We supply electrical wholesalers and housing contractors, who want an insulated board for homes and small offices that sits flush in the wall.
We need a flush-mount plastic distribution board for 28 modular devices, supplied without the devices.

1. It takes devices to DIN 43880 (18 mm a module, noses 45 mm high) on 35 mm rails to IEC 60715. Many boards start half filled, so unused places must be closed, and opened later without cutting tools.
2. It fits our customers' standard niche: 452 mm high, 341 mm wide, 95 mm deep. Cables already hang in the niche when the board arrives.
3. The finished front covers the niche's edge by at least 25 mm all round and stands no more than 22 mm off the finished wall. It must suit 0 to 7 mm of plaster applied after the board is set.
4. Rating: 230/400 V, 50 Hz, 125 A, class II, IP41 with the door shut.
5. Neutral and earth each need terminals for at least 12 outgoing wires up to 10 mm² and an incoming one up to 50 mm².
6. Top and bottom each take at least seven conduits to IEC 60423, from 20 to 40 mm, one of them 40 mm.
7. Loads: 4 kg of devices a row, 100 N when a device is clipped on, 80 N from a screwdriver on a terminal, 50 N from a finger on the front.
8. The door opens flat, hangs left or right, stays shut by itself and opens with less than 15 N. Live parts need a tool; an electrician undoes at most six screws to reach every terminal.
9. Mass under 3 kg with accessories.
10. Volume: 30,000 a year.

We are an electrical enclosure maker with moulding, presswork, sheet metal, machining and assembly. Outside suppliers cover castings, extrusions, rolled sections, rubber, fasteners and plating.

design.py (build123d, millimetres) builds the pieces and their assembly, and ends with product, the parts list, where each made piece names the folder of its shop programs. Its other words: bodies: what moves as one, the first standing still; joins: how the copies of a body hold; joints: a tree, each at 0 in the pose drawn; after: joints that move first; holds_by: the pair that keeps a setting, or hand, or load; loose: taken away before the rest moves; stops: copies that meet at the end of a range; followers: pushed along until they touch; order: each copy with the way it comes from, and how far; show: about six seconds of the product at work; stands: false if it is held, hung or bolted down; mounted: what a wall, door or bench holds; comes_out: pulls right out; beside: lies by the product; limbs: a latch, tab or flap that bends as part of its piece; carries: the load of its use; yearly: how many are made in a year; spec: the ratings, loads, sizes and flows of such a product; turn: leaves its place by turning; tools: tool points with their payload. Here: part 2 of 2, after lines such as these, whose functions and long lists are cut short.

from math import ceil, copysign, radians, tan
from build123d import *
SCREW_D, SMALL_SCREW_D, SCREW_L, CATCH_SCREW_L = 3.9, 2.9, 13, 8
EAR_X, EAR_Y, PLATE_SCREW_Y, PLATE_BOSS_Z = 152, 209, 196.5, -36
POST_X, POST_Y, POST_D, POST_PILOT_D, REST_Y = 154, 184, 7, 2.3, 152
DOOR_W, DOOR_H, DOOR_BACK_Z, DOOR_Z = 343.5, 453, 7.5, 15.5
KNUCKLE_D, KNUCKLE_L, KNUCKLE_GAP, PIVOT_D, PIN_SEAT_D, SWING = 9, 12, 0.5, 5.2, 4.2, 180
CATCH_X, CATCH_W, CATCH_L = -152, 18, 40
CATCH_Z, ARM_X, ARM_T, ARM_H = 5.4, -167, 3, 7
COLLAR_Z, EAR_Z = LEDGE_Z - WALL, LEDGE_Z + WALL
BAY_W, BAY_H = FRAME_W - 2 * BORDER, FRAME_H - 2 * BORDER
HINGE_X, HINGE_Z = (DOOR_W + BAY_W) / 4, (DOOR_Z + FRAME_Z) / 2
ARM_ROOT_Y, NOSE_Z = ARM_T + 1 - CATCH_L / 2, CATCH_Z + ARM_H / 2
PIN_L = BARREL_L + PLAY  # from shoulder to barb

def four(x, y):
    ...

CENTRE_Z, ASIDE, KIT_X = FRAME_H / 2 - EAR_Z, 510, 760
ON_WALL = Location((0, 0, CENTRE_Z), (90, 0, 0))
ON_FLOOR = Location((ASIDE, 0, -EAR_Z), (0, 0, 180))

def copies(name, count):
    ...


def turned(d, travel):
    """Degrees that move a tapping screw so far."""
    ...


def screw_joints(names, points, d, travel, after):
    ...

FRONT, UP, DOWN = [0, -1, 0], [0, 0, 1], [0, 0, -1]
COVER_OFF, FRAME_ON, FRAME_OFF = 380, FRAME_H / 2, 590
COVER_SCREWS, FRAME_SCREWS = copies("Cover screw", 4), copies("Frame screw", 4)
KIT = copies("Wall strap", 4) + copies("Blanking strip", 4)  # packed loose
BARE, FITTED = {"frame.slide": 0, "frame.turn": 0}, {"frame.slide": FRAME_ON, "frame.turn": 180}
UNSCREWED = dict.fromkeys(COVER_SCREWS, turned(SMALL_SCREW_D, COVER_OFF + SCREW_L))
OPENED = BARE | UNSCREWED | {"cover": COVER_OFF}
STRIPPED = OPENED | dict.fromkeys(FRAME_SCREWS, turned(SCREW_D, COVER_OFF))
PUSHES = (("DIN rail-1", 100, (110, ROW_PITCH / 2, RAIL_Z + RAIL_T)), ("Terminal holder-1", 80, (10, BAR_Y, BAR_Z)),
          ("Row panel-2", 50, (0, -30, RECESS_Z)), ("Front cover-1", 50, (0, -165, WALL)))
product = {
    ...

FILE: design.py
    "joints": [
        *screw_joints(COVER_SCREWS, four(POST_X, POST_Y), SMALL_SCREW_D, COVER_OFF + SCREW_L, BARE),
        # The cover has no guide: a hand lifts it off its posts
        {"name": "cover", "type": "slide", "on": "box", "moves": "cover", "at": [0, 0, CENTRE_Z], "axis": FRONT, "range": [0, COVER_OFF],
         "comes_out": True, "after": BARE | UNSCREWED},
        *screw_joints(FRAME_SCREWS, four(EAR_X, EAR_Y), SCREW_D, COVER_OFF, OPENED),
        # The frame has no axis: the installer carries it to the collar, and it is loose only until its four screws are in
        {"name": "frame", "type": "turn-slide", "on": "box", "moves": "frame", "at": [ASIDE / 2, FRAME_ON, -EAR_Z], "axis": FRONT, "about": [0, -1, 1],
         "range": {"slide": [0, FRAME_OFF], "turn": [0, 180]}, "loose": True, "after": STRIPPED | {"frame.slide": FRAME_OFF}},
        {"name": "door", "type": "hinge", "on": "frame", "moves": "door", "at": (ON_FLOOR * Pos(HINGE_X, 0, HINGE_Z)).position, "axis": FRONT,
         "range": [0, SWING], "holds_by": ["Door catch-1", "Door frame-1"], "after": FITTED},
    ],
    # Wide open, the door only touches the frame; within its pins' play it goes on 1.7 degrees, until the wall bears the push
    "stops": [{"joint": "door", "at": angle, "between": ["Door-1", "Door frame-1"]} for angle in (0, SWING)],
    # The catch's arm bends all along its length
    "limbs": [{"name": "catch", "of": "Door catch-1", "box": [[-BAY_W, ARM_ROOT_Y, 0], [ARM_X + ARM_T, CATCH_L, DOOR_Z]],
               "at": (ON_FLOOR * Pos(ARM_X, ARM_ROOT_Y, NOSE_Z)).position, "axis": DOWN, "range": [0, 4]}],
    "followers": [{"joint": "catch", "between": ["Door catch-1", "Door frame-1"], "toward": -1}],
    # The order ends as the board is packed: the door set is not fitted, and its screws stand proud in the entry plates
    "order": [
        {"put": ["Wall box-1"]},
        {"group": "ladder", "steps": [
            {"put": copies("Rail carrier", 2)},
            *[{"put": copies(*kind), "from": FRONT, "travel": 30} for kind in (("DIN rail", 2), ("Rail screw", 4))]]},
        {"group": "terminals", "steps": [
            {"put": ["Terminal holder-1"]},
            *[{"put": copies(*kind), "from": FRONT, "travel": 30} for kind in (("Terminal bar", 2), ("Terminal screw", 28), ("Main terminal screw", 4), ("Bar housing", 2))]]},
        {"group": "front", "steps": [{"put": ["Front cover-1"]}, *[{"put": [name], "from": FRONT, "travel": 30} for name in copies("Row panel", 2)]]},
        *[{"put": names, "from": FRONT, "travel": 100} for names in (
            ["@ladder"], copies("Carrier screw", 4), copies("Entry plate", 2), copies("Plate screw", 4), FRAME_SCREWS,
            ["@terminals"], copies("Holder screw", 2), ["@front"], COVER_SCREWS)],
        {"group": "leaf", "steps": [{"put": ["Door-1"]}, *[{"put": [name], "from": DOWN, "travel": 20} for name in ("Door catch-1", "Catch screw-1")]]},
        {"group": "door set", "steps": [
            {"put": ["Door frame-1"]},
            {"put": ["@leaf"], "from": UP, "travel": 40},
            *[{"put": [name], "from": [0, -way, 0], "travel": 4 * PIN_L} for name, way in zip(copies("Hinge pin", 2), (1, -1))]]},
        {"put": ["@door set"], "from": UP, "travel": 30},
        {"put": KIT, "from": UP, "travel": 30},
    ],
    "show": [
        {"move": dict.fromkeys(COVER_SCREWS, turned(SMALL_SCREW_D, SCREW_L)), "seconds": 0.4},
        {"move": STRIPPED | {"frame.slide": FRAME_OFF, "frame.turn": 90}, "seconds": 1.2},
        {"move": {"frame.turn": 180}, "seconds": 0.7},
        {"move": FITTED, "seconds": 0.6},
        {"move": {"door": SWING}, "seconds": 0.8},
        {"move": {"cover": 0} | dict.fromkeys(FRAME_SCREWS, 0) | dict.fromkeys(COVER_SCREWS, turned(SMALL_SCREW_D, SCREW_L)), "seconds": 0.8},
        {"move": dict.fromkeys(COVER_SCREWS, 0), "seconds": 1.3},
        {"move": {"door": 0}, "seconds": 1.2},
    ],
    "carries": [{"on": copies("DIN rail", 2), "newtons": 40}],
    "stands": False,
    "mounted": ["Wall box-1"],
    "beside": KIT,
    "spec": {
        "mates": [*[[name, "DIN rail"] for name in copies("DIN rail", 2)], *[[name, "cover window 46"] for name in copies("Row panel", 2)],
                  ["Wall box-1", "niche 452 x 341 x 95"]],
        "swap": {"pull": FRONT, "grip": "Front cover-1", "release": "Cover screw-1", "live": False, "tools": True},
        "loads": [{"on": name, "newtons": force, "way": [0, 1, 0], "at": (ON_WALL * Pos(at)).position} for name, force, at in PUSHES],
        # IP41 needs the frame on and the door shut
        "volts": 400, "amps": 125, "hz": 50, "ka": 6, "bil_kv": 6, "watts_lost": 30, "cooling": "AN", "ip": "IP41", "grams": 2640,
    },
}
